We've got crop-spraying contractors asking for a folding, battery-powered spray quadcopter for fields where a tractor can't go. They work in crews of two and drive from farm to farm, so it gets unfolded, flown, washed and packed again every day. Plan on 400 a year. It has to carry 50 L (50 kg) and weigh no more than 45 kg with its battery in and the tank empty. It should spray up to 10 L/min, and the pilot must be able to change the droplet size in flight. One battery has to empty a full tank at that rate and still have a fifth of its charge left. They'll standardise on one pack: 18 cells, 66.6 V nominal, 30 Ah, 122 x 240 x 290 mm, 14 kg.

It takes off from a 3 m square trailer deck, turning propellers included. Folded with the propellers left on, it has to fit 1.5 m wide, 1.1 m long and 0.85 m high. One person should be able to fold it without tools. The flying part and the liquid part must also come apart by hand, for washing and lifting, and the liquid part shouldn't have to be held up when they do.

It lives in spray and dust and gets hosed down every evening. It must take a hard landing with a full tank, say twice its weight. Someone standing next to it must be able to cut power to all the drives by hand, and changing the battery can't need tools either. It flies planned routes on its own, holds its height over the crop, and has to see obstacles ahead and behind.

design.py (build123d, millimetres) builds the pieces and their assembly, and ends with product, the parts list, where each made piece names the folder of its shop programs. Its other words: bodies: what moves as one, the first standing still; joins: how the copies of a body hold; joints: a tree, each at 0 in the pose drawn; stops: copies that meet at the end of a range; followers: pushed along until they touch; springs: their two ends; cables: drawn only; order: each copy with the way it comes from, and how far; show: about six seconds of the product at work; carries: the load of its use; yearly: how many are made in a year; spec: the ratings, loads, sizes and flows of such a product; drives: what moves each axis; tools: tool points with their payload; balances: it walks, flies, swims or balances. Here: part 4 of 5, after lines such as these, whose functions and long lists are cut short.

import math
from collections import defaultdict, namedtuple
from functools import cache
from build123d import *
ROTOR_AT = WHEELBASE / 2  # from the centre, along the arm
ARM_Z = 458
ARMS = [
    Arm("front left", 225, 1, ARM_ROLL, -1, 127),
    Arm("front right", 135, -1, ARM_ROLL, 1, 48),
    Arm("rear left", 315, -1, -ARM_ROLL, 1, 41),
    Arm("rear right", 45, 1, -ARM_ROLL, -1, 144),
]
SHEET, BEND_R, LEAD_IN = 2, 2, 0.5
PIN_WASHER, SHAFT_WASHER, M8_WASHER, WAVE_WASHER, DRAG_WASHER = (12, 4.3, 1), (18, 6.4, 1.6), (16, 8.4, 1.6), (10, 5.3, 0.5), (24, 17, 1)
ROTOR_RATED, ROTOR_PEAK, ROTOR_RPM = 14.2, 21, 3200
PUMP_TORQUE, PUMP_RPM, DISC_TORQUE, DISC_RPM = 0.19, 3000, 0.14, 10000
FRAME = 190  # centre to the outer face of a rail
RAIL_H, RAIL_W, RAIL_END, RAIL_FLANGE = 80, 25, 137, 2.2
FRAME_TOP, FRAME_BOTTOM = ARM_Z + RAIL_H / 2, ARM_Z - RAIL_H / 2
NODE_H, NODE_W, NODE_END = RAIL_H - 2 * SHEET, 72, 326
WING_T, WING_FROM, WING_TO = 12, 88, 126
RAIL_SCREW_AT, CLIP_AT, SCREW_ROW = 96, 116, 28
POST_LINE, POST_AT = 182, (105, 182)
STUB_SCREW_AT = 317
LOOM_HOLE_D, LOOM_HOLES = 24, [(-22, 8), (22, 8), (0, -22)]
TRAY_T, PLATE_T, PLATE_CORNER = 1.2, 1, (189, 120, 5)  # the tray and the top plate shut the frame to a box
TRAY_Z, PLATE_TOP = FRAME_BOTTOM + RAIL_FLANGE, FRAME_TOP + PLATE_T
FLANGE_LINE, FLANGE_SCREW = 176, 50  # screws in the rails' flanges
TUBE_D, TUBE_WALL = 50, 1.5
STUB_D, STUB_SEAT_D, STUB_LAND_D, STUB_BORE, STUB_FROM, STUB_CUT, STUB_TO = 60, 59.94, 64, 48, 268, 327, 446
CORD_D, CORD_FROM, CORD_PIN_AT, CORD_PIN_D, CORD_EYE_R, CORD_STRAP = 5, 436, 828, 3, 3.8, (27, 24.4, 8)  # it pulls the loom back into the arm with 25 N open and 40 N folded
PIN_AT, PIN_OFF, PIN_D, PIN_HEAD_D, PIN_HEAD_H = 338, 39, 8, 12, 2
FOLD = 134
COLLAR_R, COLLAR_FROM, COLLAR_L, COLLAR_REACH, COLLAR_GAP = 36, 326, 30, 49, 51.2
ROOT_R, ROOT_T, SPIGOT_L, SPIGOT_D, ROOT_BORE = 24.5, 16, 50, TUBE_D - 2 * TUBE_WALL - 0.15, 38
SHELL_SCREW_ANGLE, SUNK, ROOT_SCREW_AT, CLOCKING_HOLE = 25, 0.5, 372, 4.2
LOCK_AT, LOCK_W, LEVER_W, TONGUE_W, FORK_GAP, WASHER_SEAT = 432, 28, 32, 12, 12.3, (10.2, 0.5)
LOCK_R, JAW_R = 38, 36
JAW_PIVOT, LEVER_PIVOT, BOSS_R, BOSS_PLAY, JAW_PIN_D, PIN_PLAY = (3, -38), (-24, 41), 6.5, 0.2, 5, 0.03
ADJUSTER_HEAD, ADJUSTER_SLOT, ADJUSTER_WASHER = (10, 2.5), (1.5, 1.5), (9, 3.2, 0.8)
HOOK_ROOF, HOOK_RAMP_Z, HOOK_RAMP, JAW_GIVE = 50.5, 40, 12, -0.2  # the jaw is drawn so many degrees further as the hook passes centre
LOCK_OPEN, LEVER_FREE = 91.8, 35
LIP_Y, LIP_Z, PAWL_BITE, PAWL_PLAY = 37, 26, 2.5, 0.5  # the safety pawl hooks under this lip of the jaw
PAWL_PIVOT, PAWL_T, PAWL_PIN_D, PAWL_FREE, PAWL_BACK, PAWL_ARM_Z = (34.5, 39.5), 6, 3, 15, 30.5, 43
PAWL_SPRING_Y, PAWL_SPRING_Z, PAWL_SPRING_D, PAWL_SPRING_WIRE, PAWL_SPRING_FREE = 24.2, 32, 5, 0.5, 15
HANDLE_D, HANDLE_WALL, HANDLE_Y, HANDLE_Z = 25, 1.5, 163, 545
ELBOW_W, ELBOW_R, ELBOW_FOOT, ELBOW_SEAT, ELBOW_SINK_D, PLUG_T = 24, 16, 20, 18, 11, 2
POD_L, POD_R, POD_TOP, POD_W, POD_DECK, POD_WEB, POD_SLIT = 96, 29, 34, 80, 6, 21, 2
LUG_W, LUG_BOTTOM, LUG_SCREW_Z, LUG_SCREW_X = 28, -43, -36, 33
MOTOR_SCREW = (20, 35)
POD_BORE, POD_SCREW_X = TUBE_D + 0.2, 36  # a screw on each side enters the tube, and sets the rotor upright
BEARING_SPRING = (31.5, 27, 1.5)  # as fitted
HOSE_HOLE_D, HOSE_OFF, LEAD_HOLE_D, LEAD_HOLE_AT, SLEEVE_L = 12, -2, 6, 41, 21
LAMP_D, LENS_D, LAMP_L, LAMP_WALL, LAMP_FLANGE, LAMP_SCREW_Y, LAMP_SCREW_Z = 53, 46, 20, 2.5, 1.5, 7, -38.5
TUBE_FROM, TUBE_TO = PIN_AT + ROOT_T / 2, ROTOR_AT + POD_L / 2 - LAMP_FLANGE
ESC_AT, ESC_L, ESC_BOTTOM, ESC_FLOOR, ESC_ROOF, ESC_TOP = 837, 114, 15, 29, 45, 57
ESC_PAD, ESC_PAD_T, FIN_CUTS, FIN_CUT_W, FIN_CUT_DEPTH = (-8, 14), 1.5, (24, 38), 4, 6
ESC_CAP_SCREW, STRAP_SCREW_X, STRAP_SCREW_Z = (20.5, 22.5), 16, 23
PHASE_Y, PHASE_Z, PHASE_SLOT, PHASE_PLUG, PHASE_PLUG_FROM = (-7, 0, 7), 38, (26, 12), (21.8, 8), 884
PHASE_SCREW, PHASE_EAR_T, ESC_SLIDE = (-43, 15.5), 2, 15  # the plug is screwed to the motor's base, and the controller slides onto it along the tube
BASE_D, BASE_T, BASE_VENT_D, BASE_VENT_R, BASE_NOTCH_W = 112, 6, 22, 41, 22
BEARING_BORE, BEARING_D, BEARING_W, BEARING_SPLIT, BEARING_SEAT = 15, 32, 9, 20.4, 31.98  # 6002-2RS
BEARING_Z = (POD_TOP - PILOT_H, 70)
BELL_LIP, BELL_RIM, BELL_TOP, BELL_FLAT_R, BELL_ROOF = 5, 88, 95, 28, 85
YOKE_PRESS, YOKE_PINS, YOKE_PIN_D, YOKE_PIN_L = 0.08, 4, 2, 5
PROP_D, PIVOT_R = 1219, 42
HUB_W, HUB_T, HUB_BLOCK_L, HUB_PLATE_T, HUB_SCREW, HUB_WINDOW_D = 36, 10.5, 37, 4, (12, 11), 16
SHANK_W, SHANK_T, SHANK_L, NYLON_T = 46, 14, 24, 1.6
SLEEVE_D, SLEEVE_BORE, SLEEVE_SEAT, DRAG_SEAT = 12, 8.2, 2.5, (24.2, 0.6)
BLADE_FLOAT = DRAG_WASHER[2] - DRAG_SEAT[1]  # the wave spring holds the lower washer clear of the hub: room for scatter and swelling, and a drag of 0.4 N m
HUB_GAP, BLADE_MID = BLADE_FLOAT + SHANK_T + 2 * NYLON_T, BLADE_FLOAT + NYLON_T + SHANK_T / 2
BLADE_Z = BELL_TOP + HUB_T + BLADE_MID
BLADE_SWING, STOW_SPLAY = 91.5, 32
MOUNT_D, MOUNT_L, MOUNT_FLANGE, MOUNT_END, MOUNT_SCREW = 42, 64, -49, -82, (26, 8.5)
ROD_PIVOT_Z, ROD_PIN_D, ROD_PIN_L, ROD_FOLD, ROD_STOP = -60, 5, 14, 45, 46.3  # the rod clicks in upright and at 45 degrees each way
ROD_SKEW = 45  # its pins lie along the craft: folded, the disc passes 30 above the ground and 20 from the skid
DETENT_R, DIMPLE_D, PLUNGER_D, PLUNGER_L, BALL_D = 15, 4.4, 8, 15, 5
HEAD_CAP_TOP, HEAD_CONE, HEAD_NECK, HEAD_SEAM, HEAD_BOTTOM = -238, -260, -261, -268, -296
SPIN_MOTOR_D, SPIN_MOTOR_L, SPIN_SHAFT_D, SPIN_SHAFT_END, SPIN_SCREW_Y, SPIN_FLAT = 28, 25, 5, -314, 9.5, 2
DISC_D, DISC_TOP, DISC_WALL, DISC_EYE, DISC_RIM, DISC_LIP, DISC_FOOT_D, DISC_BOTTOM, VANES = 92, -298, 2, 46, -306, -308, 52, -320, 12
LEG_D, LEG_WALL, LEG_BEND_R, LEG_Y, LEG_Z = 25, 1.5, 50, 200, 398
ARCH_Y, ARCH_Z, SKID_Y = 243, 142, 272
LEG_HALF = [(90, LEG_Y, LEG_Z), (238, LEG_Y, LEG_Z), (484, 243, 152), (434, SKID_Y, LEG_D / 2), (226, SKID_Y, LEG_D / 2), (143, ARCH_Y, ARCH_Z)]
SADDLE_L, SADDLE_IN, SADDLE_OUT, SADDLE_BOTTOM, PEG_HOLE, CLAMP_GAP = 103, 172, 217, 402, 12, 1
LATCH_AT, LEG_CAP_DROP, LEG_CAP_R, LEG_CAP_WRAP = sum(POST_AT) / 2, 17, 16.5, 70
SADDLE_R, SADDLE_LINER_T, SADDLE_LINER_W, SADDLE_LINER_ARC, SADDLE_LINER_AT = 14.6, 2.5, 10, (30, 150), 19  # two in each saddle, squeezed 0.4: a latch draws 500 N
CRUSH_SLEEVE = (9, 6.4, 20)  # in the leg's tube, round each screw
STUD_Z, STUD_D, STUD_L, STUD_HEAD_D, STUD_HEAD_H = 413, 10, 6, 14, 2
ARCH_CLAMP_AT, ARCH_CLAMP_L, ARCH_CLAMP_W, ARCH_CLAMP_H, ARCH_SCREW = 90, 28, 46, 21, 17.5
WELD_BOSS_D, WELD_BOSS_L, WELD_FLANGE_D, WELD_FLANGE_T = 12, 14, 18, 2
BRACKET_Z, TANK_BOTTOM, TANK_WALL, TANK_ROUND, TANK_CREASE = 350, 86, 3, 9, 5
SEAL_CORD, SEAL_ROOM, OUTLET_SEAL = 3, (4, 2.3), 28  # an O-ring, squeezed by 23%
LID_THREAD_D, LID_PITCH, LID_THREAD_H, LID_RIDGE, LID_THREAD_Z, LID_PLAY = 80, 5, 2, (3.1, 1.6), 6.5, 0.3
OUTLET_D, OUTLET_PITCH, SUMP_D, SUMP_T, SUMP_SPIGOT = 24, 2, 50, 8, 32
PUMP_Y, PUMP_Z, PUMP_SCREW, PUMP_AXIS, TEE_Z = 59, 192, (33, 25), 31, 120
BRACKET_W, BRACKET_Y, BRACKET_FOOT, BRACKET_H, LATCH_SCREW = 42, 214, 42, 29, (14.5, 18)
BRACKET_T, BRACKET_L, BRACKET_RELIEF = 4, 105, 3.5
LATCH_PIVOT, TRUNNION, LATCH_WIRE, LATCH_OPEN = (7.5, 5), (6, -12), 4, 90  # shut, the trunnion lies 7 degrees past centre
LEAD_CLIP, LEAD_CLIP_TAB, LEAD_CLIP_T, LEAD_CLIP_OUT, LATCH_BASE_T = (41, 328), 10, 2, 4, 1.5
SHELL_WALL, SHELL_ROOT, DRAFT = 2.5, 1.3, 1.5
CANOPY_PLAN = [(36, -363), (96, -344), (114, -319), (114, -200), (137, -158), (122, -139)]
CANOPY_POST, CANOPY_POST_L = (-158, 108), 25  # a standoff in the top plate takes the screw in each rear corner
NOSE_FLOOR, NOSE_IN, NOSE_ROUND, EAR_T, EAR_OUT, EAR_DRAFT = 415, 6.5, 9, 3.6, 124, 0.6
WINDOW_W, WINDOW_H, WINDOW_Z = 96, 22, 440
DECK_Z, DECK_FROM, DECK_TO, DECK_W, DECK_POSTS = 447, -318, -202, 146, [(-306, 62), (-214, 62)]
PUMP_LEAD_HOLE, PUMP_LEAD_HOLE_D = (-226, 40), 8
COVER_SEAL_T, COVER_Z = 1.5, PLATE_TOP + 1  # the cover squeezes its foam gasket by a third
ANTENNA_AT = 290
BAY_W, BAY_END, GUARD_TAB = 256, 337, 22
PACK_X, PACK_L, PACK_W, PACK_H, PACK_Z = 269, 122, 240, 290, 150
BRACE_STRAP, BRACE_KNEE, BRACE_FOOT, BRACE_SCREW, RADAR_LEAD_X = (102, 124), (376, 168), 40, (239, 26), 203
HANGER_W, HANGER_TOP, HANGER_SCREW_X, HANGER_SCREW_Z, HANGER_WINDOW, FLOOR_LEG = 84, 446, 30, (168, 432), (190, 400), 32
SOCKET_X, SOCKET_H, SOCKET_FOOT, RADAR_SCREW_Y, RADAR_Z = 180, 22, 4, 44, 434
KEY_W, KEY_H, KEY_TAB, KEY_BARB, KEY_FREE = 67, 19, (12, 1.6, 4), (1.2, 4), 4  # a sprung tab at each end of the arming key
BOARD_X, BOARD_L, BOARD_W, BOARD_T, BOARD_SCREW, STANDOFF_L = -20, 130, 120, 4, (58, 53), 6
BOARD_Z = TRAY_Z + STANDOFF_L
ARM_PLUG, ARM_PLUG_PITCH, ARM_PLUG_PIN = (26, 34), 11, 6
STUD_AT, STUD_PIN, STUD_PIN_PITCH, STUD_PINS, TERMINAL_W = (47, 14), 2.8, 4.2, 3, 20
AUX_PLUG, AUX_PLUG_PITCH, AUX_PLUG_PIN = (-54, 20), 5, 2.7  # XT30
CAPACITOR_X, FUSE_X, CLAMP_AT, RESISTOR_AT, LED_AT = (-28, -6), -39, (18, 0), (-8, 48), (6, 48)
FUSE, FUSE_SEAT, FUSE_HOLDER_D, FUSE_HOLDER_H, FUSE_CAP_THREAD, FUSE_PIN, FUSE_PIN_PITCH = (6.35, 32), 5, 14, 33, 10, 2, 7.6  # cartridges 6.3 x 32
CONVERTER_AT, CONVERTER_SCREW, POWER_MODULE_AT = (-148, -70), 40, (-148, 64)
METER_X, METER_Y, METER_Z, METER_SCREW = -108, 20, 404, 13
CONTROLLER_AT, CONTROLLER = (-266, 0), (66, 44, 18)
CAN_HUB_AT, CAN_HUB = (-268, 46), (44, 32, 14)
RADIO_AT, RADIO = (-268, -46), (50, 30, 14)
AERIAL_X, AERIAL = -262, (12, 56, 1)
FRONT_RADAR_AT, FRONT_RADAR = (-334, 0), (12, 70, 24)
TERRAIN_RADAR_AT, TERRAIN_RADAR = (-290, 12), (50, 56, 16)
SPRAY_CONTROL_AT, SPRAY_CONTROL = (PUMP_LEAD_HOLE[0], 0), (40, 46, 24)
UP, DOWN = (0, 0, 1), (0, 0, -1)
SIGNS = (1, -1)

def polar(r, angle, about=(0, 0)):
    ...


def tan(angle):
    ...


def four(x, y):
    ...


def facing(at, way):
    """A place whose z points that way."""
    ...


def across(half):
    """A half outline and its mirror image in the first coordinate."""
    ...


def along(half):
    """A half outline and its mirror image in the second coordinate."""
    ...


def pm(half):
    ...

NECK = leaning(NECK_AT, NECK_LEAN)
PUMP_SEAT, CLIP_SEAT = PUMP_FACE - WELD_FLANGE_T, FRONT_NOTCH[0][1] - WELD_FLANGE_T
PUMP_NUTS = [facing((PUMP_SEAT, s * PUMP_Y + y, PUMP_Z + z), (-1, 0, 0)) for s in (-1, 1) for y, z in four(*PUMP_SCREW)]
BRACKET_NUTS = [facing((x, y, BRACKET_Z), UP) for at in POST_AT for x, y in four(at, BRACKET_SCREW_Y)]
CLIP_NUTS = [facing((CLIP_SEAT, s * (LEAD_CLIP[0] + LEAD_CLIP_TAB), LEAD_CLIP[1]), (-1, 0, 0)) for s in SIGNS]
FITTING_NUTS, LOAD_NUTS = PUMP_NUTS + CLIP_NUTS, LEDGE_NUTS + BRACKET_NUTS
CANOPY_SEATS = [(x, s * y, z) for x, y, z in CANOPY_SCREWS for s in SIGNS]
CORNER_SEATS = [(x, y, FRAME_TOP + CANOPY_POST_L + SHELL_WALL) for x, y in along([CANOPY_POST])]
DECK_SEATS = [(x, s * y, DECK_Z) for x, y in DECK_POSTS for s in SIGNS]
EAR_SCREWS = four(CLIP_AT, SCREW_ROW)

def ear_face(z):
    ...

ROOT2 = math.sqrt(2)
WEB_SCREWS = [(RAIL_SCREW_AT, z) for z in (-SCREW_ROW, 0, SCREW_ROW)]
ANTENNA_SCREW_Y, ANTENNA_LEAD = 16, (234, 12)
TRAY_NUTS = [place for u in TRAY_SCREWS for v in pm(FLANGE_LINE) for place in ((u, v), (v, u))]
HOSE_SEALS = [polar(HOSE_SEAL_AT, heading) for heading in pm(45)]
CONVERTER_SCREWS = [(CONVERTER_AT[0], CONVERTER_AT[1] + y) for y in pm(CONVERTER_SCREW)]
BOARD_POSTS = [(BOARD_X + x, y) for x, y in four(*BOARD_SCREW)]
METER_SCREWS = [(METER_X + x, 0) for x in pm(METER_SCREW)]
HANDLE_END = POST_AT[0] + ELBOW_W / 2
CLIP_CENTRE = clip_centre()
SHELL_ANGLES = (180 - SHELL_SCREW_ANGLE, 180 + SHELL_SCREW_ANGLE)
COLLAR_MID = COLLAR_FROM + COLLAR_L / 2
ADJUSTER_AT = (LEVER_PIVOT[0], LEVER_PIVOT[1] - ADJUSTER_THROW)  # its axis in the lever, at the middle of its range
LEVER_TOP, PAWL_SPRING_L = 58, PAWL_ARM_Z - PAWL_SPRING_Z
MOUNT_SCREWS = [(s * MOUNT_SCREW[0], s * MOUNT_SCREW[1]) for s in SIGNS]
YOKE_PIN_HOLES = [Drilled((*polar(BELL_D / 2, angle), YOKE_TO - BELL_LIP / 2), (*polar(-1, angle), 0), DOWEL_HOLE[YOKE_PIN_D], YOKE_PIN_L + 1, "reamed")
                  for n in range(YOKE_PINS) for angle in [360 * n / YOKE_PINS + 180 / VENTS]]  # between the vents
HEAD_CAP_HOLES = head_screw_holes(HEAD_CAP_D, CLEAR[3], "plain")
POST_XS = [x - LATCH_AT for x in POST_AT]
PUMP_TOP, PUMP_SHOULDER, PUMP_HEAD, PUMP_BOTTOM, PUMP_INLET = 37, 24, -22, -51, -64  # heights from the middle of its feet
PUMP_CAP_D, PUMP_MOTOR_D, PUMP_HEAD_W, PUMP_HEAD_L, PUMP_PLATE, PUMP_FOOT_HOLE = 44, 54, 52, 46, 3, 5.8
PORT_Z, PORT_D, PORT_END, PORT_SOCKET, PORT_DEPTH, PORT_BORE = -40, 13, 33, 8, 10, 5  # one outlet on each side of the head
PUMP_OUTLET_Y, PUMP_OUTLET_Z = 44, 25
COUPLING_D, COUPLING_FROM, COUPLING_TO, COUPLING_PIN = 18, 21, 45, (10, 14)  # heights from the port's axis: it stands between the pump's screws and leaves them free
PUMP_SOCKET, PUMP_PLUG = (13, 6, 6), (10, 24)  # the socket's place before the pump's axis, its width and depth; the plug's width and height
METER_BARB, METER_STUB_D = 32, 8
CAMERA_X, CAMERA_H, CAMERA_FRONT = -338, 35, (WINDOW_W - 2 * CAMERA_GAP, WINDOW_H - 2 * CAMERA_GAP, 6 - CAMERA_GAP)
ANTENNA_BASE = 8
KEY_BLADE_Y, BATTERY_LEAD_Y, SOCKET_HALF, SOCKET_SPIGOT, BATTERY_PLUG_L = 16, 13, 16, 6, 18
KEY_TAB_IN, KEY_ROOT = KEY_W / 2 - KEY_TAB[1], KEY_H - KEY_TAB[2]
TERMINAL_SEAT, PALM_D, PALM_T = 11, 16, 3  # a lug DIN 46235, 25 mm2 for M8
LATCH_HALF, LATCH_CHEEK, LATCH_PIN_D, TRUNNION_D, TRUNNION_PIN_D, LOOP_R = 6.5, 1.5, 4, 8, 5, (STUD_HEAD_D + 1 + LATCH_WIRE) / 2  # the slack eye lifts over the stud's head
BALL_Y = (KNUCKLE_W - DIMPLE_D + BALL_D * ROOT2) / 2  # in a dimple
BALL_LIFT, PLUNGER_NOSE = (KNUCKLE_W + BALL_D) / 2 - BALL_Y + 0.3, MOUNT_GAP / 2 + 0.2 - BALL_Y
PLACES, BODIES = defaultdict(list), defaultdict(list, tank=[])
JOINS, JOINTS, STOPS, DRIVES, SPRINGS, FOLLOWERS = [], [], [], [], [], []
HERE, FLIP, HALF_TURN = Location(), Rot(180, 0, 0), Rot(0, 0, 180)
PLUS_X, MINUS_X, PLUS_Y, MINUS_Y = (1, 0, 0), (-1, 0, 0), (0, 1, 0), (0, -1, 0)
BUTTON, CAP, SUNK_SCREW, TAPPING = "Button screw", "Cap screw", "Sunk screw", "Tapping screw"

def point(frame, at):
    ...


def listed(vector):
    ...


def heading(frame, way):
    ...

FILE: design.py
class Group:
    """What is built on one bench. Places and ways are given in its frame; copies are numbered as they are put."""

    def __init__(self, name, frame=HERE, body="frame"):
        self.name, self.frame, self.body, self.steps = name, frame, body, []

    def copy(self, name, place=HERE, body=None):
        PLACES[name].append(self.frame * place)
        BODIES[body or self.body].append(f"{name}-{len(PLACES[name])}")
        return BODIES[body or self.body][-1]

    def step(self, copies, way=None, travel=40, path=None):
        self.steps.append({"put": copies})
        if path:
            self.steps[-1]["path"] = [listed(point(self.frame, move) - self.frame.position) for move in path]
        elif way:
            self.steps[-1].update({"from": heading(self.frame, way), "travel": travel})

    def put(self, name, places=HERE, way=None, travel=40, body=None, path=None, **joins):
        """One copy, or a list of them from one side; glue=, press= and so on name what each is joined to."""
        copies = [self.copy(name, place, body) for place in (places if isinstance(places, list) else [places])]
        self.step(copies, way, travel, path)
        JOINS.extend([copy, other, how] for copy in copies for how, other in joins.items())
        return copies if isinstance(places, list) else copies[0]

    def insert(self, name, seats, travel=20, body=None, **joins):
        """Screws, nuts and plugs come along their own axes."""
        sides = defaultdict(list)
        for seat in seats:
            sides[tuple(heading(seat, UP))].append(seat)
        return [copy for way, places in sides.items() for copy in self.put(name, places, way, travel, body, **joins)]

    def screw(self, kind, d, length, seats, body=None, **joins):
        return self.insert(f"{kind} M{d}x{length}", seats, length + 2, body, **joins)

    def take(self, group, way=None, travel=40, path=None):
        self.steps.append({"group": group.name, "steps": group.steps})
        self.step(["@" + group.name], way, travel, path)


def joint(name, on, frame, at=(0, 0, 0), axis=UP, kind="hinge", **words):
    JOINTS.append({"name": name, "type": kind, "on": on, "moves": name, "at": listed(point(frame, at)), "axis": heading(frame, axis), **words})


def stop(name, at, *between):
    STOPS.append({"joint": name, "at": at, "between": list(between)})


def arm_frame(arm):
    return Pos(0, 0, ARM_Z) * Rot(0, 0, arm.heading)


def fold_frame(arm):
    """In the arm's frame; its y points to the side that the arm folds to."""
    return Rot(arm.roll if arm.hand > 0 else 180 - arm.roll, 0, 0)


def lock_frame(arm):
    """The same y, but z stays upward."""
    return Rot(arm.hand * arm.roll, 0, 0) * Pos(LOCK_AT, 0, 0) * Rot(0, 0, 90 - 90 * arm.hand)


def is_rear(arm):
    return arm.roll < 0


def side_of(arm):
    return 1 if arm.heading < 180 else -1


FRONT_LEFT, FRONT_RIGHT, REAR_LEFT, REAR_RIGHT = ARMS
SIDES = {"right": HERE, "left": HALF_TURN}
RAILS = {name: Pos(0, 0, ARM_Z) * Rot(0, 0, angle) * Pos(0, FRAME, 0) for name, angle in (("right", 0), ("front", 90), ("left", 180), ("rear", 270))}
NODE, POD, ESC, BOARD = Pos(NODE_END, 0, 0), Pos(ROTOR_AT, 0, 0), Pos(ESC_AT, 0, 0), Pos(BOARD_X, 0, BOARD_Z)
TRAY_TOP, BOARD_TOP, NOSE_TOP, DECK_TOP = TRAY_Z + TRAY_T, BOARD_Z + BOARD_T, NOSE_FLOOR + SHELL_WALL, DECK_Z + SHEET
PUMP_X, SUMP_Z, AERIAL_Z = PUMP_SEAT - PUMP_AXIS, TANK_BOTTOM - SUMP_T, DECK_TOP + RADIO[2] / 2
NOSE_INSIDE = CANOPY_PLAN[2][0] - NOSE_IN - NOSE_ROUND - 2 + (NOSE_ROUND - SHELL_WALL) / math.cos(math.radians(DRAFT)) + (AERIAL_Z - NOSE_FLOOR - NOSE_ROUND) * tan(DRAFT)
craft, NODES = Group("craft"), {}


def fit_rail(name, ends):
    """The rail with its clinch nuts, screwed to the nodes that are there: +1 and -1 are its ends."""
    rail = Group(name + " rail", RAILS[name])
    channel = rail.put("Side rail" if name in SIDES else "Cross rail")
    if name != "front":
        rail.insert("Clinch nut M4", [facing((x, FLANGE_LINE - FRAME, RAIL_H / 2 - RAIL_FLANGE), DOWN) for x in pm(FLANGE_SCREW)], press=channel)
    holes = [facing((x, 0, z), PLUS_Y) for x, z in LOOM_HOLES]
    if name == "front":
        rail.insert("Loom grommet", holes, press=channel)
    if name == "rear":
        rail.insert("Sealing grommet", holes[:1], press=channel)
        rail.insert("Blind grommet", holes[1:], press=channel)
    craft.take(rail, heading(RAILS[name], PLUS_Y))
    screw_rail(name, ends)


def screw_rail(name, ends):
    craft.screw(BUTTON, 5, 12, [RAILS[name] * facing((s * x, 0, z), PLUS_Y) for s in ends for x, z in WEB_SCREWS])


def build_tray():
    g = Group("power tray")
    tray = g.put("Power tray", Pos(0, 0, TRAY_Z))
    g.insert("Clinch nut M4", [Pos(x, y, TRAY_TOP) for x, y in TRAY_NUTS] + [facing((x, y, TRAY_Z), DOWN) for x, y in CONVERTER_SCREWS], press=tray)
    g.put("Standoff", [Pos(x, y, TRAY_Z) for x, y in BOARD_POSTS], DOWN, press=tray)
    g.put("Hose seal", [Location((x, y, TRAY_TOP), math.degrees(math.atan2(y, x))) for x, y in HOSE_SEALS], UP, press=tray)
    meter = g.put("Flow meter", Pos(METER_X, 0, TRAY_Z), DOWN)
    g.screw(BUTTON, 4, 10, [Pos(x, y, TRAY_TOP) for x, y in METER_SCREWS])
    g.insert("Drip valve", [facing((METER_X + METER_BARB, y, METER_Z), PLUS_X) for y in pm(METER_Y)], press=meter)  # push-in collets
    return g


def fit_frame():
    NODES[REAR_LEFT] = craft.put("Corner node", arm_frame(REAR_LEFT) * NODE)
    fit_rail("left", [-1])
    NODES[FRONT_LEFT] = craft.put("Corner node", arm_frame(FRONT_LEFT) * NODE, PLUS_Y)
    screw_rail("left", [1])
    craft.take(build_tray(), PLUS_Y, 2 * FRAME)
    for name, end, arm in (("front", -1, FRONT_RIGHT), ("rear", 1, REAR_RIGHT)):
        fit_rail(name, [end])
        NODES[arm] = craft.put("Corner node", arm_frame(arm) * NODE, PLUS_Y, 80)
        screw_rail(name, [-end])
    fit_rail("right", SIGNS)
    craft.screw(BUTTON, 4, 8, [facing((x, y, FRAME_BOTTOM), DOWN) for x, y in TRAY_NUTS])
    craft.screw(BUTTON, 6, 12, [facing((x, y, FRAME_BOTTOM), DOWN) for x, y in four(POST_LINE, POST_AT[0])])


def fit_power():
    box = craft.put("Potting box", BOARD, UP, 90, glue="Power tray-1")
    g = Group("power board", BOARD)
    board = g.put("Power board")
    g.put("Arm plug", [Pos(x, y, BOARD_T) * (HERE if y > 0 else HALF_TURN) for x, y in four(*ARM_PLUG)], UP, solder=board)
    g.put("Service plug", [Pos(AUX_PLUG[0], y, BOARD_T) for y in pm(AUX_PLUG[1])], UP, solder=board)
    g.put("Fuse holder", [Pos(FUSE_X, y, BOARD_T) for y in pm(AUX_PLUG[1])], UP, solder=board)
    g.put("Power terminal", [Pos(STUD_AT[0], y, BOARD_T) for y in pm(STUD_AT[1])], UP, solder=board)
    craft.take(g, UP, 90)
    craft.screw(BUTTON, 3, 8, [Pos(x, y, BOARD_TOP) for x, y in BOARD_POSTS])
    craft.put("Potting", BOARD, glue=box)
    craft.steps[-1]["in_place"] = "poured"
    craft.put("Fuse", [BOARD * Pos(FUSE_X, y, BOARD_T + FUSE_SEAT) for y in pm(AUX_PLUG[1])], UP, 60)
    craft.put("Fuse cap", [BOARD * Pos(FUSE_X, y, BOARD_T) for y in pm(AUX_PLUG[1])], UP, 60)
    craft.put("Pump converter", Pos(*CONVERTER_AT, TRAY_TOP), path=[(10, 0, 0), (0, 0, 90)])
    craft.screw(BUTTON, 4, 8, [Pos(x, y, TRAY_TOP + 2) for x, y in CONVERTER_SCREWS])
    craft.put("Power module", Pos(*POWER_MODULE_AT, TRAY_TOP), path=[(10, 0, 0), (0, 0, 90)], glue="Power tray-1")


def nuts_in_wings(rail):
    craft.insert("Lock nut", [RAILS[rail] * facing((x, -SHEET - WING_T, z), MINUS_Y) for x, z in EAR_SCREWS], 12)


def fit_battery_bay():
    g = Group("battery bay")
    guard = g.put("Battery guard")
    g.insert("Clinch nut M4", [facing((BAY_END - SHEET, y, RADAR_Z), MINUS_X) for y in pm(RADAR_SCREW_Y)], press=guard)
    g.insert("Radar grommet", [facing((RADAR_LEAD_X, BAY_W / 2, ARM_Z + LOOM_HOLES[0][1]), PLUS_Y)], press=guard)
    g.put("Rear radar", Pos(0, 0, RADAR_Z) * Plane.YZ.offset(BAY_END).location, PLUS_X)
    g.screw(BUTTON, 4, 8, [facing((BAY_END + 2, y, RADAR_Z), PLUS_X) for y in pm(RADAR_SCREW_Y)])
    walls = {name: Pos(PACK_X, 0, 0) * side for name, side in SIDES.items()}
    for name, wall in walls.items():
        hanger = Group(name + " hanger", wall * Pos(0, BAY_W / 2 - SHEET, 0) * Plane.XZ.location)
        plate = hanger.put("Pack hanger")
        hanger.insert("Clinch nut M5", [Pos(x, z, SHEET) for x in pm(HANGER_SCREW_X) for z in HANGER_SCREW_Z], press=plate)
        g.take(hanger, heading(wall, MINUS_Y))
        g.screw(BUTTON, 5, 6, [wall * facing((x, BAY_W / 2, HANGER_SCREW_Z[1]), PLUS_Y) for x in pm(HANGER_SCREW_X)])
    floor = Group("pack floor")
    channel = floor.put("Pack floor", Pos(PACK_X, 0, PACK_Z))
    floor.insert("Clinch nut M5", [Pos(x, y, PACK_Z) for x, y in along([BRACE_SCREW])], press=channel)
    g.take(floor, DOWN)
    g.screw(BUTTON, 5, 6, [wall * facing((x, BAY_W / 2, HANGER_SCREW_Z[0]), PLUS_Y) for wall in walls.values() for x in pm(HANGER_SCREW_X)])
    g.put("Pack brace", HERE, DOWN, 310)
    g.screw(BUTTON, 5, 6, [facing((x, y, PACK_Z - 2 * SHEET), DOWN) for x, y in along([BRACE_SCREW])])
    craft.take(g, PLUS_X, 80)
    craft.screw(BUTTON, 5, 25, [facing((FRAME + SHEET * (1 + (z < 0)), y, ARM_Z + z), PLUS_X) for y, z in EAR_SCREWS])
    nuts_in_wings("rear")


def fit_stub(arm):
    """The fixed half of a fold joint, and the node's covers; gives the stub's liner and the lock ring."""
    frame, fold, lock = arm_frame(arm), fold_frame(arm), lock_frame(arm)
    g = Group(arm.name + " stub", frame)
    stub = g.put("Arm stub", fold * Pos(STUB_FROM, 0, 0))
    g.insert("Stub bush", [facing((STUB_CUT, 0, 0), PLUS_X)], 130, press=stub)
    g.put("Hinge collar", fold * Pos(COLLAR_MID, 0, 0), MINUS_X, 95, glue=stub)
    lock_ring = g.put("Lock ring", lock, PLUS_X, glue=stub)
    for x, radius in ((COLLAR_MID, COLLAR_R), (LOCK_AT, LOCK_R)):
        g.screw(SUNK_SCREW, 5, 10, [fold * facing((x, *polar(radius - SUNK, a)), (0, *polar(1, a))) for a in SHELL_ANGLES])
    bed = g.put("Jaw liner", lock * HALF_TURN * Plane.YZ.location, heading(lock, PLUS_Y), glue=stub)
    g.insert("Loom bung", [Pos(STUB_FROM, 0, 0) * Plane.YZ.location * Rot(0, 180, 0)], press=stub)
    craft.take(g, heading(frame, PLUS_X), 80)
    JOINS.append([stub, NODES[arm], "glue"])
    top = frame * NODE * Pos(0, 0, NODE_H / 2)
    if is_rear(arm):
        craft.put("Node cover", top, UP)
    else:
        g = Group(arm.name + " antenna", top)
        cover = g.put("Antenna cover")
        screws = [(ANTENNA_AT - NODE_END, y) for y in pm(ANTENNA_SCREW_Y)]
        g.insert("Clinch nut M4", [facing((x, y, 0), DOWN) for x, y in screws], press=cover)
        g.put("Antenna", Pos(ANTENNA_AT - NODE_END, 0, SHEET), UP)
        g.screw(BUTTON, 4, 12, [Pos(x, y, SHEET + ANTENNA_BASE) for x, y in screws])
        craft.take(g, UP)
    craft.put("Node cover", frame * NODE * Pos(0, 0, -RAIL_H / 2), DOWN)
    craft.screw(BUTTON, 6, 16, [frame * facing((STUB_SCREW_AT, 0, s * RAIL_H / 2), (0, 0, s)) for s in SIGNS] + [frame * Pos(POST_LINE * ROOT2, 0, RAIL_H / 2)])
    return bed, lock_ring


def rotor_frame(arm):
    """In the pod's frame."""
    return Rot(0, 0, arm.hub - arm.heading)


def build_motor(arm):
    rotor, pod = arm.name + " rotor", arm_frame(arm) * POD
    g = Group(arm.name + " motor", pod, arm.name + " arm")
    base = g.put("Motor base")
    g.put("Phase plug", HERE, UP)
    g.screw(BUTTON, 3, 6, [Pos(x, y, POD_TOP + BASE_T + PHASE_EAR_T) for x, y in along([PHASE_SCREW])])
    stator = g.put("Stator", HERE, UP, glue=base)

    def bearing(z):
        rings = [g.copy("Bearing outer ring", Pos(0, 0, z)), g.copy("Bearing inner ring", Pos(0, 0, z), rotor)]
        g.step(rings, DOWN, 55)
        JOINS.append([rings[0], base, "press"])  # with retaining compound
        return rings[1]

    bearing(BEARING_Z[1])
    g.put("Inner spacer", Pos(0, 0, BEARING_Z[0] + BEARING_W), DOWN, 45, rotor)
    g.put("Outer spacer", Pos(0, 0, BEARING_Z[0] + BEARING_W), DOWN, 45)
    bearing(BEARING_Z[0])
    b = Group(arm.name + " bell", pod * rotor_frame(arm), rotor)
    bell = b.put("Motor bell")
    shaft = b.put("Motor shaft", HERE, UP, 70, press=bell)
    yoke = b.put("Rotor yoke", HERE, DOWN, press=bell)
    b.insert("Yoke pin", [facing(Vector(hole.at) + Vector(hole.along) * YOKE_PIN_L, -Vector(hole.along)) for hole in YOKE_PIN_HOLES], press=bell)
    magnets = b.put("Magnet ring", HERE, DOWN, glue=yoke)
    g.take(b, UP, 70)
    g.put("Shaft washer", Pos(0, 0, BEARING_Z[0] - SHAFT_WASHER[2]), DOWN, body=rotor)
    g.screw(BUTTON, 6, 12, [facing((0, 0, BEARING_Z[0] - SHAFT_WASHER[2]), DOWN)], rotor, glue=shaft)  # with thread lock
    joint(rotor, g.body, pod, (0, 0, BLADE_Z), (0, 0, arm.spin))
    DRIVES.append({"joint": rotor, "by": [stator, magnets], "rated": ROTOR_RATED, "peak": ROTOR_PEAK, "speed": 6 * ROTOR_RPM})
    return g


def fit_controller(g, tube_copy):
    """Shut in its case, it is laid on the tube and slid out onto the motor's plug; with its strap off it slides back, and frees the motor."""
    c = Group(g.name + " controller", g.frame * ESC, g.body)
    case = c.put("ESC case")
    c.put("ESC pad", Pos(0, 0, ESC_TOP - ESC_PAD_T), UP, glue=case)
    c.put("Speed controller", HERE, PLUS_X, 100, glue=case)  # on heat-conducting adhesive
    for name, s, x in (("ESC inner cap", -1, -ESC_L / 2 - SHEET), ("ESC outer cap", 1, ESC_L / 2)):
        cap = c.put(name, Plane.YZ.offset(x).location, (s, 0, 0))
        c.screw(BUTTON, 3, 8, [facing((s * (ESC_L / 2 + SHEET), y, z), (s, 0, 0)) for y, z in across([ESC_CAP_SCREW])])
    c.insert("Phase grommet", [Plane.YZ.offset(ESC_L / 2 + SHEET).location * Pos(0, PHASE_Z)], press=cap)
    g.take(c, path=[(-ESC_SLIDE, 0, 0), (0, 0, 90)])
    JOINS.append([case, tube_copy, "glue"])  # bedded on silicone, which seals the leads' way and peels; the strap holds it
    g.put("ESC strap", ESC, DOWN, 70)
    g.screw(BUTTON, 4, 8, [ESC * facing((x, s * (TUBE_D / 2 + SHEET), STRAP_SCREW_Z), (0, s, 0)) for x in pm(STRAP_SCREW_X) for s in SIGNS])


def build_arm(arm):
    """The tube with its root, speed controller, pod, motor and lamp."""
    fold = fold_frame(arm)
    g = Group(arm.name + " arm", arm_frame(arm), arm.name + " arm")
    tube_copy = g.put("Rear arm tube" if is_rear(arm) else "Front arm tube", Pos(TUBE_FROM, 0, 0))
    cord = g.put("Loom cord", HERE, MINUS_X, CORD_PIN_AT - TUBE_FROM + 10)
    JOINS.append([cord, g.put("Cord pin", facing((CORD_PIN_AT, -TUBE_D / 2, 0), PLUS_Y), MINUS_Y, TUBE_D + 2, press=tube_copy), "linked"])  # the controller's strap covers its ends
    root = g.put("Arm root", fold * Pos(PIN_AT, 0, 0), MINUS_X, 60, glue=tube_copy)
    g.insert("Root bush", [facing((PIN_AT - ROOT_T / 2, 0, 0), MINUS_X)], press=root)
    way = -1 if is_rear(arm) else 1
    g.screw(BUTTON, 4, 6, [facing((ROOT_SCREW_AT, 0, way * TUBE_D / 2), (0, 0, way))])
    g.insert("Hinge bush", [fold * Pos(PIN_AT, PIN_OFF, 0) * side * Pos(0, 0, ROOT_R) for side in (HERE, FLIP)], press=root)
    pod = g.put("Pod clamp", POD, PLUS_X, POD_L + 4, clamp=tube_copy)
    g.screw(BUTTON, 4, 8, [POD * facing((POD_SCREW_X, s * POD_R, 0), (0, s, 0)) for s in SIGNS])
    g.screw(CAP, 5, 25, [POD * facing((x, LUG_W / 2, LUG_SCREW_Z), PLUS_Y) for x in pm(LUG_SCREW_X)])
    if is_rear(arm):
        for name, x in (("Hose grommet", HOSE_OFF), ("Lead grommet", LEAD_HOLE_AT)):
            g.insert(name, [POD * facing((x, 0, LUG_BOTTOM), DOWN)], SLEEVE_L + 2, press=pod)
    g.put("Bearing spring", POD * Pos(0, 0, BEARING_Z[0] - BEARING_SPRING[2]), UP)
    g.take(build_motor(arm), UP)
    g.screw(CAP, 4, 12, [POD * facing((x, y, POD_TOP - POD_DECK), DOWN) for x, y in four(*MOTOR_SCREW)])
    fit_controller(g, tube_copy)
    g.put("Lamp", Plane.YZ.offset(TUBE_TO).location, PLUS_X)
    lens = POD * Plane.YZ.offset(POD_L / 2).location
    g.put("Lamp lens", lens, PLUS_X)
    g.screw(BUTTON, 3, 8, [lens * Pos(y, LAMP_SCREW_Z, LAMP_WALL) for y in pm(LAMP_SCREW_Y)])
    return g, tube_copy

def fit_lock(arm, lock_ring, tube_copy):
    lock, (jaw_body, lever_body, pawl_body) = arm_frame(arm) * lock_frame(arm), [f"{arm.name} {part}" for part in ("jaw", "lever", "pawl")]
    washer = craft.put("Wave washer", lock * facing((TONGUE_W / 2 - WASHER_SEAT[1] + 0.1, *JAW_PIVOT), PLUS_X), path=[Vector(heading(lock, PLUS_X)) * 3, Vector(heading(lock, DOWN)) * 60])
    g = Group(jaw_body, lock, jaw_body)
    jaw = g.put("Lock jaw")
    lining = g.put("Jaw liner", Plane.YZ.location, MINUS_Y, glue=jaw)
    craft.take(g, heading(lock, PLUS_Y), 60)
    craft.insert("Jaw pin", [lock * facing((-LOCK_W / 2, *JAW_PIVOT), PLUS_X)], LOCK_W + 2, jaw_body, press=jaw)
    lever = craft.put("Lock lever", lock, heading(lock, UP), body=lever_body)
    adjuster, = craft.insert("Lock adjuster", [lock * Pos(0, *ADJUSTER_AT) * Plane.YZ.location], LEVER_W + 2, lever_body)
    cheek = lock * facing((-LEVER_W / 2, *ADJUSTER_AT), MINUS_X)
    craft.insert("Adjuster washer", [cheek], 10, lever_body)
    craft.screw(BUTTON, 3, 6, [cheek * Pos(0, 0, ADJUSTER_WASHER[2])], lever_body, glue=adjuster)  # with thread lock
    seat = lock * Pos(0, PAWL_SPRING_Y, PAWL_SPRING_Z)
    spring, = craft.insert("Pawl spring", [seat], 30, lever_body)
    pawl = craft.put("Safety pawl", lock * Plane.YZ.offset(-PAWL_T / 2).location, body=pawl_body, path=[Vector(heading(lock, PLUS_Y)) * (PAWL_BITE + 1), Vector(heading(lock, UP)) * 45])
    craft.insert("Pawl pin", [lock * facing((-LEVER_W / 2, *PAWL_PIVOT), PLUS_X)], LEVER_W + 2, lever_body, press=lever)
    SPRINGS.append({"copy": spring, "from": [lever_body, listed(seat.position)], "to": [pawl_body, listed(point(seat, (0, 0, PAWL_SPRING_L)))]})
    joint(pawl_body, lever_body, lock, (0, *PAWL_PIVOT), PLUS_X, range=[0, PAWL_FREE])
    joint(lever_body, "frame", lock, (0, *LEVER_PIVOT), PLUS_X, range=[0, LOCK_OPEN], holds_by=[pawl, jaw], after={pawl_body: PAWL_FREE, jaw_body: JAW_GIVE})
    joint(jaw_body, "frame", lock, (0, *JAW_PIVOT), MINUS_X, range=[JAW_GIVE, LOCK_OPEN], holds_by=[washer, jaw], after={lever_body: LEVER_FREE})
    for end in (0, PAWL_FREE):
        stop(pawl_body, end, pawl, lever)
    stop(lever_body, 0, lever, jaw)
    stop(lever_body, LOCK_OPEN, lever, lock_ring)
    stop(jaw_body, JAW_GIVE, lining, tube_copy)
    stop(jaw_body, LOCK_OPEN, jaw, lock_ring)


def fit_arm(arm):
    bed, lock_ring = fit_stub(arm)
    fold = arm_frame(arm) * fold_frame(arm)
    g, tube_copy = build_arm(arm)
    craft.take(g, heading(fold, PLUS_Y), 90)
    pin = fold * Pos(PIN_AT, PIN_OFF, 0) * (HERE if arm.hand > 0 else FLIP)
    shank, = craft.insert("Hinge pin", [pin * Pos(0, 0, COLLAR_R)], 2 * COLLAR_R + 2)
    craft.insert("Pin washer", [pin * FLIP * Pos(0, 0, COLLAR_R)])
    craft.screw(BUTTON, 4, 8, [pin * FLIP * Pos(0, 0, COLLAR_R + PIN_WASHER[2])], glue=shank)  # with thread lock
    fit_lock(arm, lock_ring, tube_copy)
    stop(g.body, 0, tube_copy, bed)
    return tube_copy


def fit_clip(arm, tube_copy):
    """The clip at the far end of the side rail, and with it the arm's fold joint."""
    side, end = side_of(arm), -1 if is_rear(arm) else 1
    clip = Plane(origin=(end * CLIP_AT, side * FRAME, ARM_Z), x_dir=(0, side, 0), z_dir=(side * end, 0, 0)).location
    g = Group(arm.name + " clip", clip)
    fork_copy = g.put("Arm clip")
    lining = g.put("Clip liner", Pos(*CLIP_CENTRE), UP, glue=fork_copy)
    craft.take(g, (0, side, 0))
    craft.put(f"{CAP} M5x25", [clip * facing((-SHEET - WING_T, y, 0), MINUS_X) for y in pm(SCREW_ROW)], path=[(0, -side * 40, 0), (0, 0, 120)])
    ahead = FRONT_RIGHT if side > 0 else FRONT_LEFT
    first = {**stowed(ahead), ahead.name + " arm": FOLD, arm.name + " rod": ROD_FOLD} if is_rear(arm) else {}
    # Open, the lock holds the arm; folded, the clip does
    joint(arm.name + " arm", "frame", arm_frame(arm) * fold_frame(arm), (PIN_AT, PIN_OFF, 0), range=[0, FOLD], holds_by=[lining, tube_copy],
          after={arm.name + " lever": LEVER_FREE, arm.name + " jaw": LOCK_OPEN, **stowed(arm), **first})
    stop(arm.name + " arm", FOLD, tube_copy, lining)


def stowed(arm):
    """The rotor across the arm, and both blades along it; at the rear, all turned from that by STOW_SPLAY."""
    turn = (arm.heading - arm.hub) % 180 - 90
    swing = (arm.heading - arm.hub - turn) % 360 - 180
    turn += arm.hand * STOW_SPLAY * is_rear(arm)
    return {arm.name + " rotor": arm.spin * turn, arm.name + " blade 1": swing, arm.name + " blade 2": -swing}


BRACKETS = [Pos(x, BRACKET_Y, BRACKET_Z) for x in pm(LATCH_AT)]
SADDLES = [Pos(x, LEG_Y, LEG_Z) for x in pm(LATCH_AT)]


def build_leg(name, side):
    """A landing loop with the brackets, posts and clamps that hold it to the tank."""
    g = Group(name + " leg", side, "tank")
    loop = g.put("Landing loop", Pos(0, LEG_Y, 0))
    for s in SIGNS:
        g.put("Crush sleeve", Pos(s * POST_AT[0], LEG_Y, LEG_Z - CRUSH_SLEEVE[2] / 2), (-s, 0, 0), 25)
    g.insert("Tube plug", [facing((s * LEG_HALF[0][0], LEG_Y, LEG_Z), (-s, 0, 0)) for s in SIGNS], press=loop)
    g.put("Leg cap", SADDLES, DOWN)
    for s, bracket in zip((-1, 1), BRACKETS):
        b = Group(f"{name} latch bracket {s + 2}", side * bracket, "tank")
        angle, (inner, outer) = b.put("Latch bracket"), [(s * x, LEG_Y - BRACKET_Y) for x in POST_XS]
        b.insert("Clinch nut M4", [facing((x, -BRACKET_T, LATCH_SCREW[1]), MINUS_Y) for x in pm(LATCH_SCREW[0])], 8, press=angle)
        b.put("Tank post", [Pos(*at, BRACKET_T) for at in (inner, outer)], UP)
        b.screw(SUNK_SCREW, 6, 12, [facing((*inner, 0), DOWN)])
        b.screw(SUNK_SCREW, 6, 35, [facing((*outer, 0), DOWN)])  # its tip is the leg cap's pilot
        g.take(b, DOWN, 20)
    g.screw(CAP, 6, 45, [Pos(x, LEG_Y, LEG_Z + LEG_D / 2) for x in pm(POST_AT[0])])
    g.put("Arch clamp", [Pos(x, ARCH_Y, ARCH_Z) for x in pm(ARCH_CLAMP_AT)], UP)
    return g


def build_tank():
    """With its pumps and its legs: it stands on them when the frame is lifted off."""
    g = Group("tank", body="tank")
    tank = g.put("Tank")
    for names, nuts in ((("Tank boss", "Tank insert"), FITTING_NUTS), (("Tank load boss", "Tank load insert"), LOAD_NUTS)):
        for nut in nuts:
            unit = boss, _ = [g.copy(name, nut) for name in names]
            g.step(unit, heading(nut, UP), WELD_BOSS_L + 2)
            JOINS.append([boss, tank, "weld"])  # by spinning; the tank is then tested for leaks
    g.put("Lid ring", NECK.location, tuple(NECK.z_dir), 20, weld=tank)  # by spinning
    g.put("Sump boss", Pos(0, 0, SUMP_Z), DOWN, weld=tank)  # by spinning
    g.put("Outlet seal", Pos(0, 0, SUMP_Z - SEAL_ROOM[1] / 2), DOWN)
    g.put("Tank outlet", Pos(0, 0, SUMP_Z), DOWN, 55)
    pumps = []
    for name, s in zip(SIDES, SIGNS):
        at, body = Pos(PUMP_X, s * PUMP_Y, PUMP_Z), name + " pump"
        b = Group(body, at, "tank")
        unit = pump, _ = [b.copy("Pump", Pos(PUMP_AXIS, 0, 0)), b.copy("Pump rotor", HERE, body)]
        b.step(unit)
        b.put("Outlet elbow", SIDES[name] * Pos(0, PORT_END, PORT_Z), (0, s, 0), press=pump)  # push-in collets
        b.insert("Port plug", [facing((0, -s * PORT_END, PORT_Z), (0, -s, 0))], press=pump)
        g.take(b, MINUS_X, 80)
        joint(body, "tank", at)
        DRIVES.append({"joint": body, "by": unit, "rated": PUMP_TORQUE, "peak": 2 * PUMP_TORQUE, "speed": 6 * PUMP_RPM})
        pumps.append(pump)
    g.screw(BUTTON, 5, 12, [nut * Pos(0, 0, PUMP_PLATE) for nut in PUMP_NUTS])
    inlet = Group("pump inlet", Pos(PUMP_X, 0, TEE_Z), "tank")
    tee = inlet.put("Inlet tee")
    for side, pump in zip(SIDES.values(), pumps):
        JOINS.append([inlet.put("Inlet elbow", side * Pos(0, PUMP_Y, 0), heading(side, PLUS_Y), press=tee), pump, "press"])  # push-in collets
    g.take(inlet, DOWN, 20)
    g.put("Lead clip", [Pos(nut.position) * side for nut, side in zip(CLIP_NUTS, (HERE, FLIP))], MINUS_X)
    g.screw(BUTTON, 5, 10, [nut * Pos(0, 0, LEAD_CLIP_T) for nut in CLIP_NUTS])
    for name, side in SIDES.items():
        g.take(build_leg(name, side), heading(side, PLUS_Y), 130)
        clamps = [side * Pos(x, ARCH_Y, ARCH_Z) for x in pm(ARCH_CLAMP_AT)]
        g.put("Arch clamp", [clamp * FLIP for clamp in clamps], DOWN)
        g.screw(CAP, 5, 50, [clamp * facing((0, y, -ARCH_CLAMP_H), DOWN) for clamp in clamps for y in pm(ARCH_SCREW)])
    g.screw(BUTTON, 5, 12, [nut * Pos(0, 0, BRACKET_T) for nut in BRACKET_NUTS])
    return g


def fit_tank():
    """Four toggle latches draw the legs' tubes into the saddles' liners; each eye is screwed in by half turns until they are squeezed, and locked.
    With them open and the pumps' leads and hoses unplugged, the frame lifts off the tank."""
    saddles = craft.put("Leg saddle", [side * saddle for side in SIDES.values() for saddle in SADDLES], DOWN)
    craft.screw(CAP, 6, 30, [facing((x, y, SADDLE_BOTTOM), DOWN) for at in POST_AT for x, y in four(at, POST_LINE)])
    liners = [craft.put("Saddle liner", [place * Plane.YZ.offset(x).location for x in pm(SADDLE_LINER_AT)], DOWN, glue=saddle)
              for saddle, place in zip(saddles, [side * saddle for side in SIDES.values() for saddle in SADDLES])]
    seats = [side * saddle * facing((0, SADDLE_OUT - LEG_Y, STUD_Z - LEG_Z), PLUS_Y) for side in SIDES.values() for saddle in SADDLES]
    craft.insert("Latch stud", seats)
    craft.screw(BUTTON, 6, 16, [seat * Pos(0, 0, STUD_L + STUD_HEAD_H) for seat in seats])
    craft.take(build_tank(), DOWN, 320)
    opened = {}
    for n, bracket in enumerate([side * bracket for side in SIDES.values() for bracket in BRACKETS], 1):
        latch, lever_body, loop_body = bracket * Pos(0, 0, LATCH_SCREW[1]), f"latch lever {n}", f"latch loop {n}"
        parts = (("Toggle latch", "tank"), ("Latch lever", lever_body), ("Latch grip", lever_body), ("Latch trunnion", loop_body), ("Latch loop", loop_body))
        unit = base, lever, *_ = [craft.copy(name, latch, body) for name, body in parts]
        unit.append(craft.copy("Latch nut", latch * Pos(0, TRUNNION[0], TRUNNION[1] + TRUNNION_D / 2) * Rot(0, 0, 30), loop_body))
        craft.step(unit, path=[(0, 0, 3), Vector(heading(latch, PLUS_Y)) * 80])
        craft.screw(BUTTON, 4, 8, [latch * facing((x, LATCH_BASE_T, 0), PLUS_Y) for x in pm(LATCH_SCREW[0])], "tank")
        joint(loop_body, lever_body, latch, (0, *TRUNNION), MINUS_X, slack=True)
        joint(lever_body, "tank", latch, (0, *LATCH_PIVOT), PLUS_X, range=[0, LATCH_OPEN], after={loop_body: LATCH_OPEN})
        for end in (0, LATCH_OPEN):
            stop(lever_body, end, lever, base)
        opened |= {loop_body: LATCH_OPEN, lever_body: LATCH_OPEN}
    joint("frame", "tank", HERE, (0, 0, LEG_Z), UP, "slide", range=[0, 280], comes_out=True, lifts_off=True, after=opened)
    stop("frame", 0, liners[0][0], "Landing loop-1")


def fit_nose():
    """The avionics sit on double-sided foam tape, which damps them and lets them be changed."""
    g = Group("nose")
    nose = g.put("Nose tray")
    camera = g.put("Camera", Pos(CAMERA_X, 0, NOSE_TOP), path=[(25, 0, 0), (0, 0, 90)], glue=nose)
    g.put("Camera seal", Pos(0, 0, WINDOW_Z), MINUS_X, 20, press=camera)
    g.insert("Pump lead grommet", [facing((PUMP_LEAD_HOLE[0], y, NOSE_FLOOR), DOWN) for y in pm(PUMP_LEAD_HOLE[1])], press=nose)
    g.put("Front radar", Pos(*FRONT_RADAR_AT, NOSE_TOP + CAMERA_H), UP, glue=camera)
    g.put("Terrain radar", Pos(*TERRAIN_RADAR_AT, NOSE_TOP), UP, 90, glue=nose)
    g.put("Spray controller", Pos(*SPRAY_CONTROL_AT, NOSE_TOP) * Rot(0, 0, 90), UP, 90, glue=nose)
    for s in SIGNS:
        wall = Plane(origin=(AERIAL_X, s * NOSE_INSIDE, AERIAL_Z), x_dir=PLUS_X, z_dir=(0, -s, tan(DRAFT))).location
        g.put("Radio aerial", wall, (0, -s, 0), 10, glue=nose)
    deck = g.put("Avionics deck", Pos(0, 0, DECK_Z), UP, 90)
    g.insert(TAPPING, [Pos(x, y, DECK_TOP) for x, y, z in DECK_SEATS])
    for name, at in (("Flight controller", CONTROLLER_AT), ("CAN hub", CAN_HUB_AT), ("Radio", RADIO_AT)):
        g.put(name, Pos(*at, DECK_TOP), UP, 90, glue=deck)
    craft.take(g, MINUS_X, 60)
    craft.screw(BUTTON, 5, 25, [facing((ear_face(ARM_Z + z + 3), y, ARM_Z + z), MINUS_X) for y, z in EAR_SCREWS])
    nuts_in_wings("front")


def plug_in_pumps():
    """The plugs come on the frame's hoses and leads; they are pulled by hand before the frame is lifted off."""
    for n, s in enumerate(SIGNS, 1):
        craft.put("Hose plug", Pos(PUMP_X, s * (PUMP_Y + PUMP_OUTLET_Y), PUMP_Z + PORT_Z + COUPLING_TO), UP, body="tank", press=f"Outlet elbow-{n}")
        craft.put("Pump plug", Pos(PUMP_X - PUMP_SOCKET[0], s * PUMP_Y, PUMP_Z + PUMP_TOP), UP, body="tank", press=f"Pump-{n}")


def fit_main_leads():
    """The socket comes with its leads; their lugs go down through its holes, and are bolted on through the hatch."""
    craft.put("Battery socket", Pos(SOCKET_X, 0, PLATE_TOP), UP)
    craft.screw(BUTTON, 4, 10, [Pos(FLANGE_LINE, y, PLATE_TOP + SOCKET_FOOT) for y in pm(FLANGE_SCREW)])
    for n, y in enumerate(pm(STUD_AT[1]), 1):
        seat = BOARD * Pos(STUD_AT[0], y, BOARD_T)
        craft.put("Cable lug", seat, UP, 90)
        craft.put("Terminal nut", seat * Pos(0, 0, TERMINAL_SEAT + PALM_T), UP, 90)
        craft.put("Terminal boot", seat, UP, 90, press=f"Power terminal-{n}")


def fit_top():
    g = Group("top plate", Pos(0, 0, FRAME_TOP))
    plate = g.put("Top plate")
    g.put("Canopy post", [Pos(*place) for place in along([CANOPY_POST])], DOWN, press=plate)
    craft.take(g, UP, 90)
    craft.screw(BUTTON, 6, 12, [Pos(x, y, PLATE_TOP) for x, y in four(POST_LINE, POST_AT[0])])
    fit_main_leads()
    g = Group("canopy")
    canopy = g.put("Canopy")
    g.put("Canopy seal", HERE, DOWN, glue=canopy)
    craft.take(g, UP, 60)
    craft.insert(TAPPING, [Pos(*seat) for seat in CANOPY_SEATS])
    craft.screw(BUTTON, 3, 8, [Pos(*seat) for seat in CORNER_SEATS])
    craft.put("Cover gasket", Pos(0, 0, PLATE_TOP), UP, 60, glue=plate)
    craft.put("Middle cover", HERE, UP, 60)
    craft.screw(BUTTON, 4, 10, [Pos(x, y, COVER_Z + SHELL_WALL) for x, y in four(FLANGE_SCREW, FLANGE_LINE)])
    for name, side in SIDES.items():
        g = Group(name + " handle", side)
        bar = g.put("Handle", Pos(0, HANDLE_Y, HANDLE_Z))
        for s in SIGNS:
            g.put("Handle elbow", Pos(s * POST_AT[0], POST_LINE, PLATE_TOP), (s, 0, 0), glue=bar)
            g.insert("Tube plug", [facing((s * HANDLE_END, HANDLE_Y, HANDLE_Z), (s, 0, 0))], press=bar)
        craft.take(g, UP, 60)
    craft.screw(CAP, 6, 30, [Pos(x, y, PLATE_TOP + ELBOW_SEAT) for x, y in four(POST_AT[0], POST_LINE)])


def rod_frame(arm):
    """In the pod's frame; the rod swings about its y."""
    return Rot(0, 0, side_of(arm) * ROD_SKEW)


def fit_spray_head(arm):
    pod, body, disc_body = arm_frame(arm) * POD, arm.name + " rod", arm.name + " disc"
    hinge = pod * rod_frame(arm)
    head = Group(arm.name + " atomiser", pod, body)
    housing = head.put("Head housing")
    motor = [head.copy("Disc motor"), head.copy("Disc motor shaft", body=disc_body)]
    head.step(motor, UP, 60)
    head.screw(BUTTON, 3, 8, [facing((0, y, HEAD_BOTTOM), DOWN) for y in pm(SPIN_SCREW_Y)])
    feed = head.put("Feed tube", HERE, UP, 60, glue=housing)
    head.put("Hose ferrule", Pos(HOSE_OFF, 0, 0), UP, 20, crimp=feed)  # on the hose's end, drawn out of the rod
    spinner = Group(disc_body, pod, disc_body)
    disc = spinner.put("Spray disc")
    spinner.put("Disc plate", HERE, UP, weld=disc)  # by ultrasound
    head.take(spinner, DOWN)
    head.screw(BUTTON, 3, 12, [facing((0, 0, DISC_BOTTOM), DOWN)], disc_body, glue=motor[1])  # with thread lock
    g, arm_body = Group(arm.name + " spray head", pod, body), arm.name + " arm"
    rod = g.put("Spray rod")
    knuckle = g.put("Rod knuckle", rod_frame(arm), UP, glue=rod)
    g.put("Head cap", HERE, DOWN, glue=rod)
    g.take(head, DOWN, 80)
    g.screw(BUTTON, 3, 5, [facing(hole.at, -Vector(hole.along)) for hole in HEAD_CAP_HOLES])
    mount = craft.put("Rod mount" if arm is REAR_LEFT else "Right rod mount", pod, DOWN, body=arm_body)
    craft.screw(CAP, 4, 16, [pod * facing((x, y, MOUNT_FLANGE), DOWN) for x, y in MOUNT_SCREWS], arm_body)
    craft.take(g, DOWN)
    craft.insert("Rod pin", [hinge * facing((0, s * (MOUNT_D / 2 - ROD_PIN_L), ROD_PIVOT_Z), (0, s, 0)) for s in SIGNS], body=arm_body, press=mount)
    for n, s in enumerate(SIGNS, 1):
        seat, ball_body = hinge * facing((0, s * BALL_Y, ROD_PIVOT_Z - DETENT_R), (0, s, 0)), f"{arm.name} detent {n}"
        unit = plunger, ball = [craft.copy("Ball plunger", seat, arm_body), craft.copy("Plunger ball", seat, ball_body)]
        craft.step(unit, heading(seat, UP), 20)
        JOINS.append([plunger, mount, "glue"])  # with thread lock
        joint(ball_body, arm_body, seat, kind="slide", range=[0, round(BALL_LIFT, 2)])
        FOLLOWERS.append({"joint": ball_body, "between": [ball, knuckle], "toward": -1})
    # The rod is clicked inboard by hand before the arm is folded
    joint(body, arm_body, hinge, (0, 0, ROD_PIVOT_Z), PLUS_Y, range=list(pm(ROD_STOP)), holds_by=[ball, knuckle])
    for end in pm(ROD_STOP):
        stop(body, end, knuckle, mount)
    joint(disc_body, body, pod, (0, 0, DISC_RIM))
    DRIVES.append({"joint": disc_body, "by": motor, "rated": DISC_TORQUE, "peak": 2 * DISC_TORQUE, "speed": 6 * DISC_RPM})


def fit_propeller(arm):
    """Its blades come paired within 0.2 g, and it is balanced on a mandrel."""
    rotor = arm.name + " rotor"
    g = Group(arm.name + " propeller", arm_frame(arm) * POD * rotor_frame(arm) * Pos(0, 0, BELL_TOP), rotor)
    hub, pivots = g.put("Propeller hub"), [side * Pos(PIVOT_R, 0, HUB_T) for side in (HERE, HALF_TURN)]
    g.put("Blade sleeve", [pivot * Pos(0, 0, -SLEEVE_SEAT) for pivot in pivots], UP)
    g.put("Drag washer", [pivot * Pos(0, 0, -DRAG_SEAT[1]) for pivot in pivots], UP)
    washers = g.put("Blade washer", [pivot * Pos(0, 0, BLADE_FLOAT) for pivot in pivots], UP)
    for n, (pivot, washer) in enumerate(zip(pivots, washers), 1):
        body = f"{arm.name} blade {n}"
        b = Group(body, g.frame * pivot * Pos(0, 0, BLADE_MID), body)
        hand = "CCW" if arm.spin > 0 else "CW"
        unit = blade, _ = [b.copy("Blade " + hand), b.copy("Blade bush")]
        b.step(unit)
        g.take(b, UP)
        joint(body, rotor, g.frame * pivot, (0, 0, BLADE_MID), range=list(pm(BLADE_SWING)), holds_by=[washer, blade])
        for end in pm(BLADE_SWING):
            stop(body, end, blade, hub)
    g.put("Blade washer", [pivot * Pos(0, 0, HUB_GAP - NYLON_T) for pivot in pivots], UP)
    g.put("Hub plate", Pos(0, 0, HUB_T + HUB_GAP), UP)
    g.put("Bolt washer", [pivot * Pos(0, 0, HUB_GAP + HUB_PLATE_T) for pivot in pivots], UP)
    g.screw(BUTTON, 8, 35, [pivot * Pos(0, 0, HUB_GAP + HUB_PLATE_T + M8_WASHER[2]) for pivot in pivots], glue=hub)  # torqued on the sleeve, with thread lock; the wave spring gives the drag
    craft.take(g, UP, 20)
    craft.screw(CAP, 4, 40, [g.frame * Pos(x, y, HUB_T + HUB_GAP + HUB_PLATE_T) for x, y in four(*HUB_SCREW)], rotor)


def fit_lid_and_battery():
    neck, out = NECK.location, tuple(NECK.z_dir)
    craft.put("Filler lid", neck, out, 25, "filler lid")
    craft.steps[-1].update(lead=LID_PITCH, at=listed(neck.position))
    joint("filler lid", "tank", neck, kind="screw", pitch=LID_PITCH, range=[0, 720], comes_out=True)
    craft.put("Battery", Pos(PACK_X, 0, PACK_Z), UP, 380, snap="Battery guard-1")
    craft.put("Battery plug", Pos(SOCKET_X + SOCKET_HALF, 0, PLATE_TOP + SOCKET_H / 2), PLUS_X, press="Battery socket-1")  # sprung contacts, unplugged by hand
    seat = Pos(SOCKET_X, 0, PLATE_TOP + SOCKET_H)
    key, tabs = craft.copy("Arming key", seat, "arming key"), {name + " key tab": seat * side for name, side in SIDES.items()}
    for body, place in tabs.items():
        tab = craft.copy("Key tab", place, body)
        joint(body, "arming key", place, (0, (KEY_W - KEY_TAB[1]) / 2, KEY_ROOT), MINUS_X, range=[0, KEY_FREE], flexes=tab)
    craft.step([key, *[BODIES[body][0] for body in tabs]], UP)
    joint("arming key", "frame", seat, kind="slide", range=[0, 30], comes_out=True, holds_by="hand", after=dict.fromkeys(tabs, KEY_FREE))
    stop("arming key", 0, key, "Battery socket-1")


def depth(body):
    """How many joints lie between the tank and it."""
    return next((1 + depth(j["on"]) for j in JOINTS if j["moves"] == body), 0)


fit_frame()
fit_power()
fit_battery_bay()
TUBES = [fit_arm(arm) for arm in ARMS]
fit_tank()
for each in zip(ARMS, TUBES):
    fit_clip(*each)
fit_nose()
plug_in_pumps()
fit_top()
for each in (REAR_LEFT, REAR_RIGHT):
    fit_spray_head(each)
for each in ARMS:
    fit_propeller(each)
fit_lid_and_battery()
JOINTS = sorted(JOINTS, key=lambda j: depth(j["moves"]))



CABLES, BEND = [], 3.3  # radius in diameters
BLACK, RED, HOSE = "black rubber", "#b01818 plastic", "clear"
GATHER, HINGE_FROM, HINGE_TO, RAMP, LEAD_BOW = 175, 290, 350, 38, 22  # the bow lets a main lead lift off its stud
SLACK_FROM, SLACK_TO, SLACK_R, SLACK_TURNS = 445, 765, 18.2, 3  # each lead and the hose coil loosely round the shock cord, and store 150 for the 91 that folding pulls out
CONTROLLER_PLUGS, HUB_PLUGS, LAMP_PLUGS, MODULE_FEED = [5.5 * n for n in range(-3, 4)], (-12, -6, 0), (6, 12, 18, 24), -15


def on(body, frame, *corners):
    return [(body, point(frame, at)) for at in corners]


def fixed(*corners):
    return on("frame", HERE, *corners)


def cable(d, finish, corners):
    """Straight runs between the corners, each rounded to the cable's bending radius; a point that has its own way is passed through."""
    ways = [(b[1] - a[1]).normalized() for a, b in zip(corners, corners[1:])]
    through = [(*corners[0], ways[0])]
    for (body, at, *way), before, after in zip(corners[1:], ways, ways[1:]):
        reach = BEND * d * tan(before.get_angle(after) / 2)
        if way:
            through.append((body, at, *way))
        elif reach > 0.1:
            reach = max(reach, d)
            through += [(body, at - before * reach, before), (body, at + after * reach, after)]
        else:
            through.append((body, at, after))
    through.append((*corners[-1], ways[-1]))
    CABLES.append({"d": d, "finish": finish, "through": [[body, listed(at), listed(way)] for body, at, way in through]})
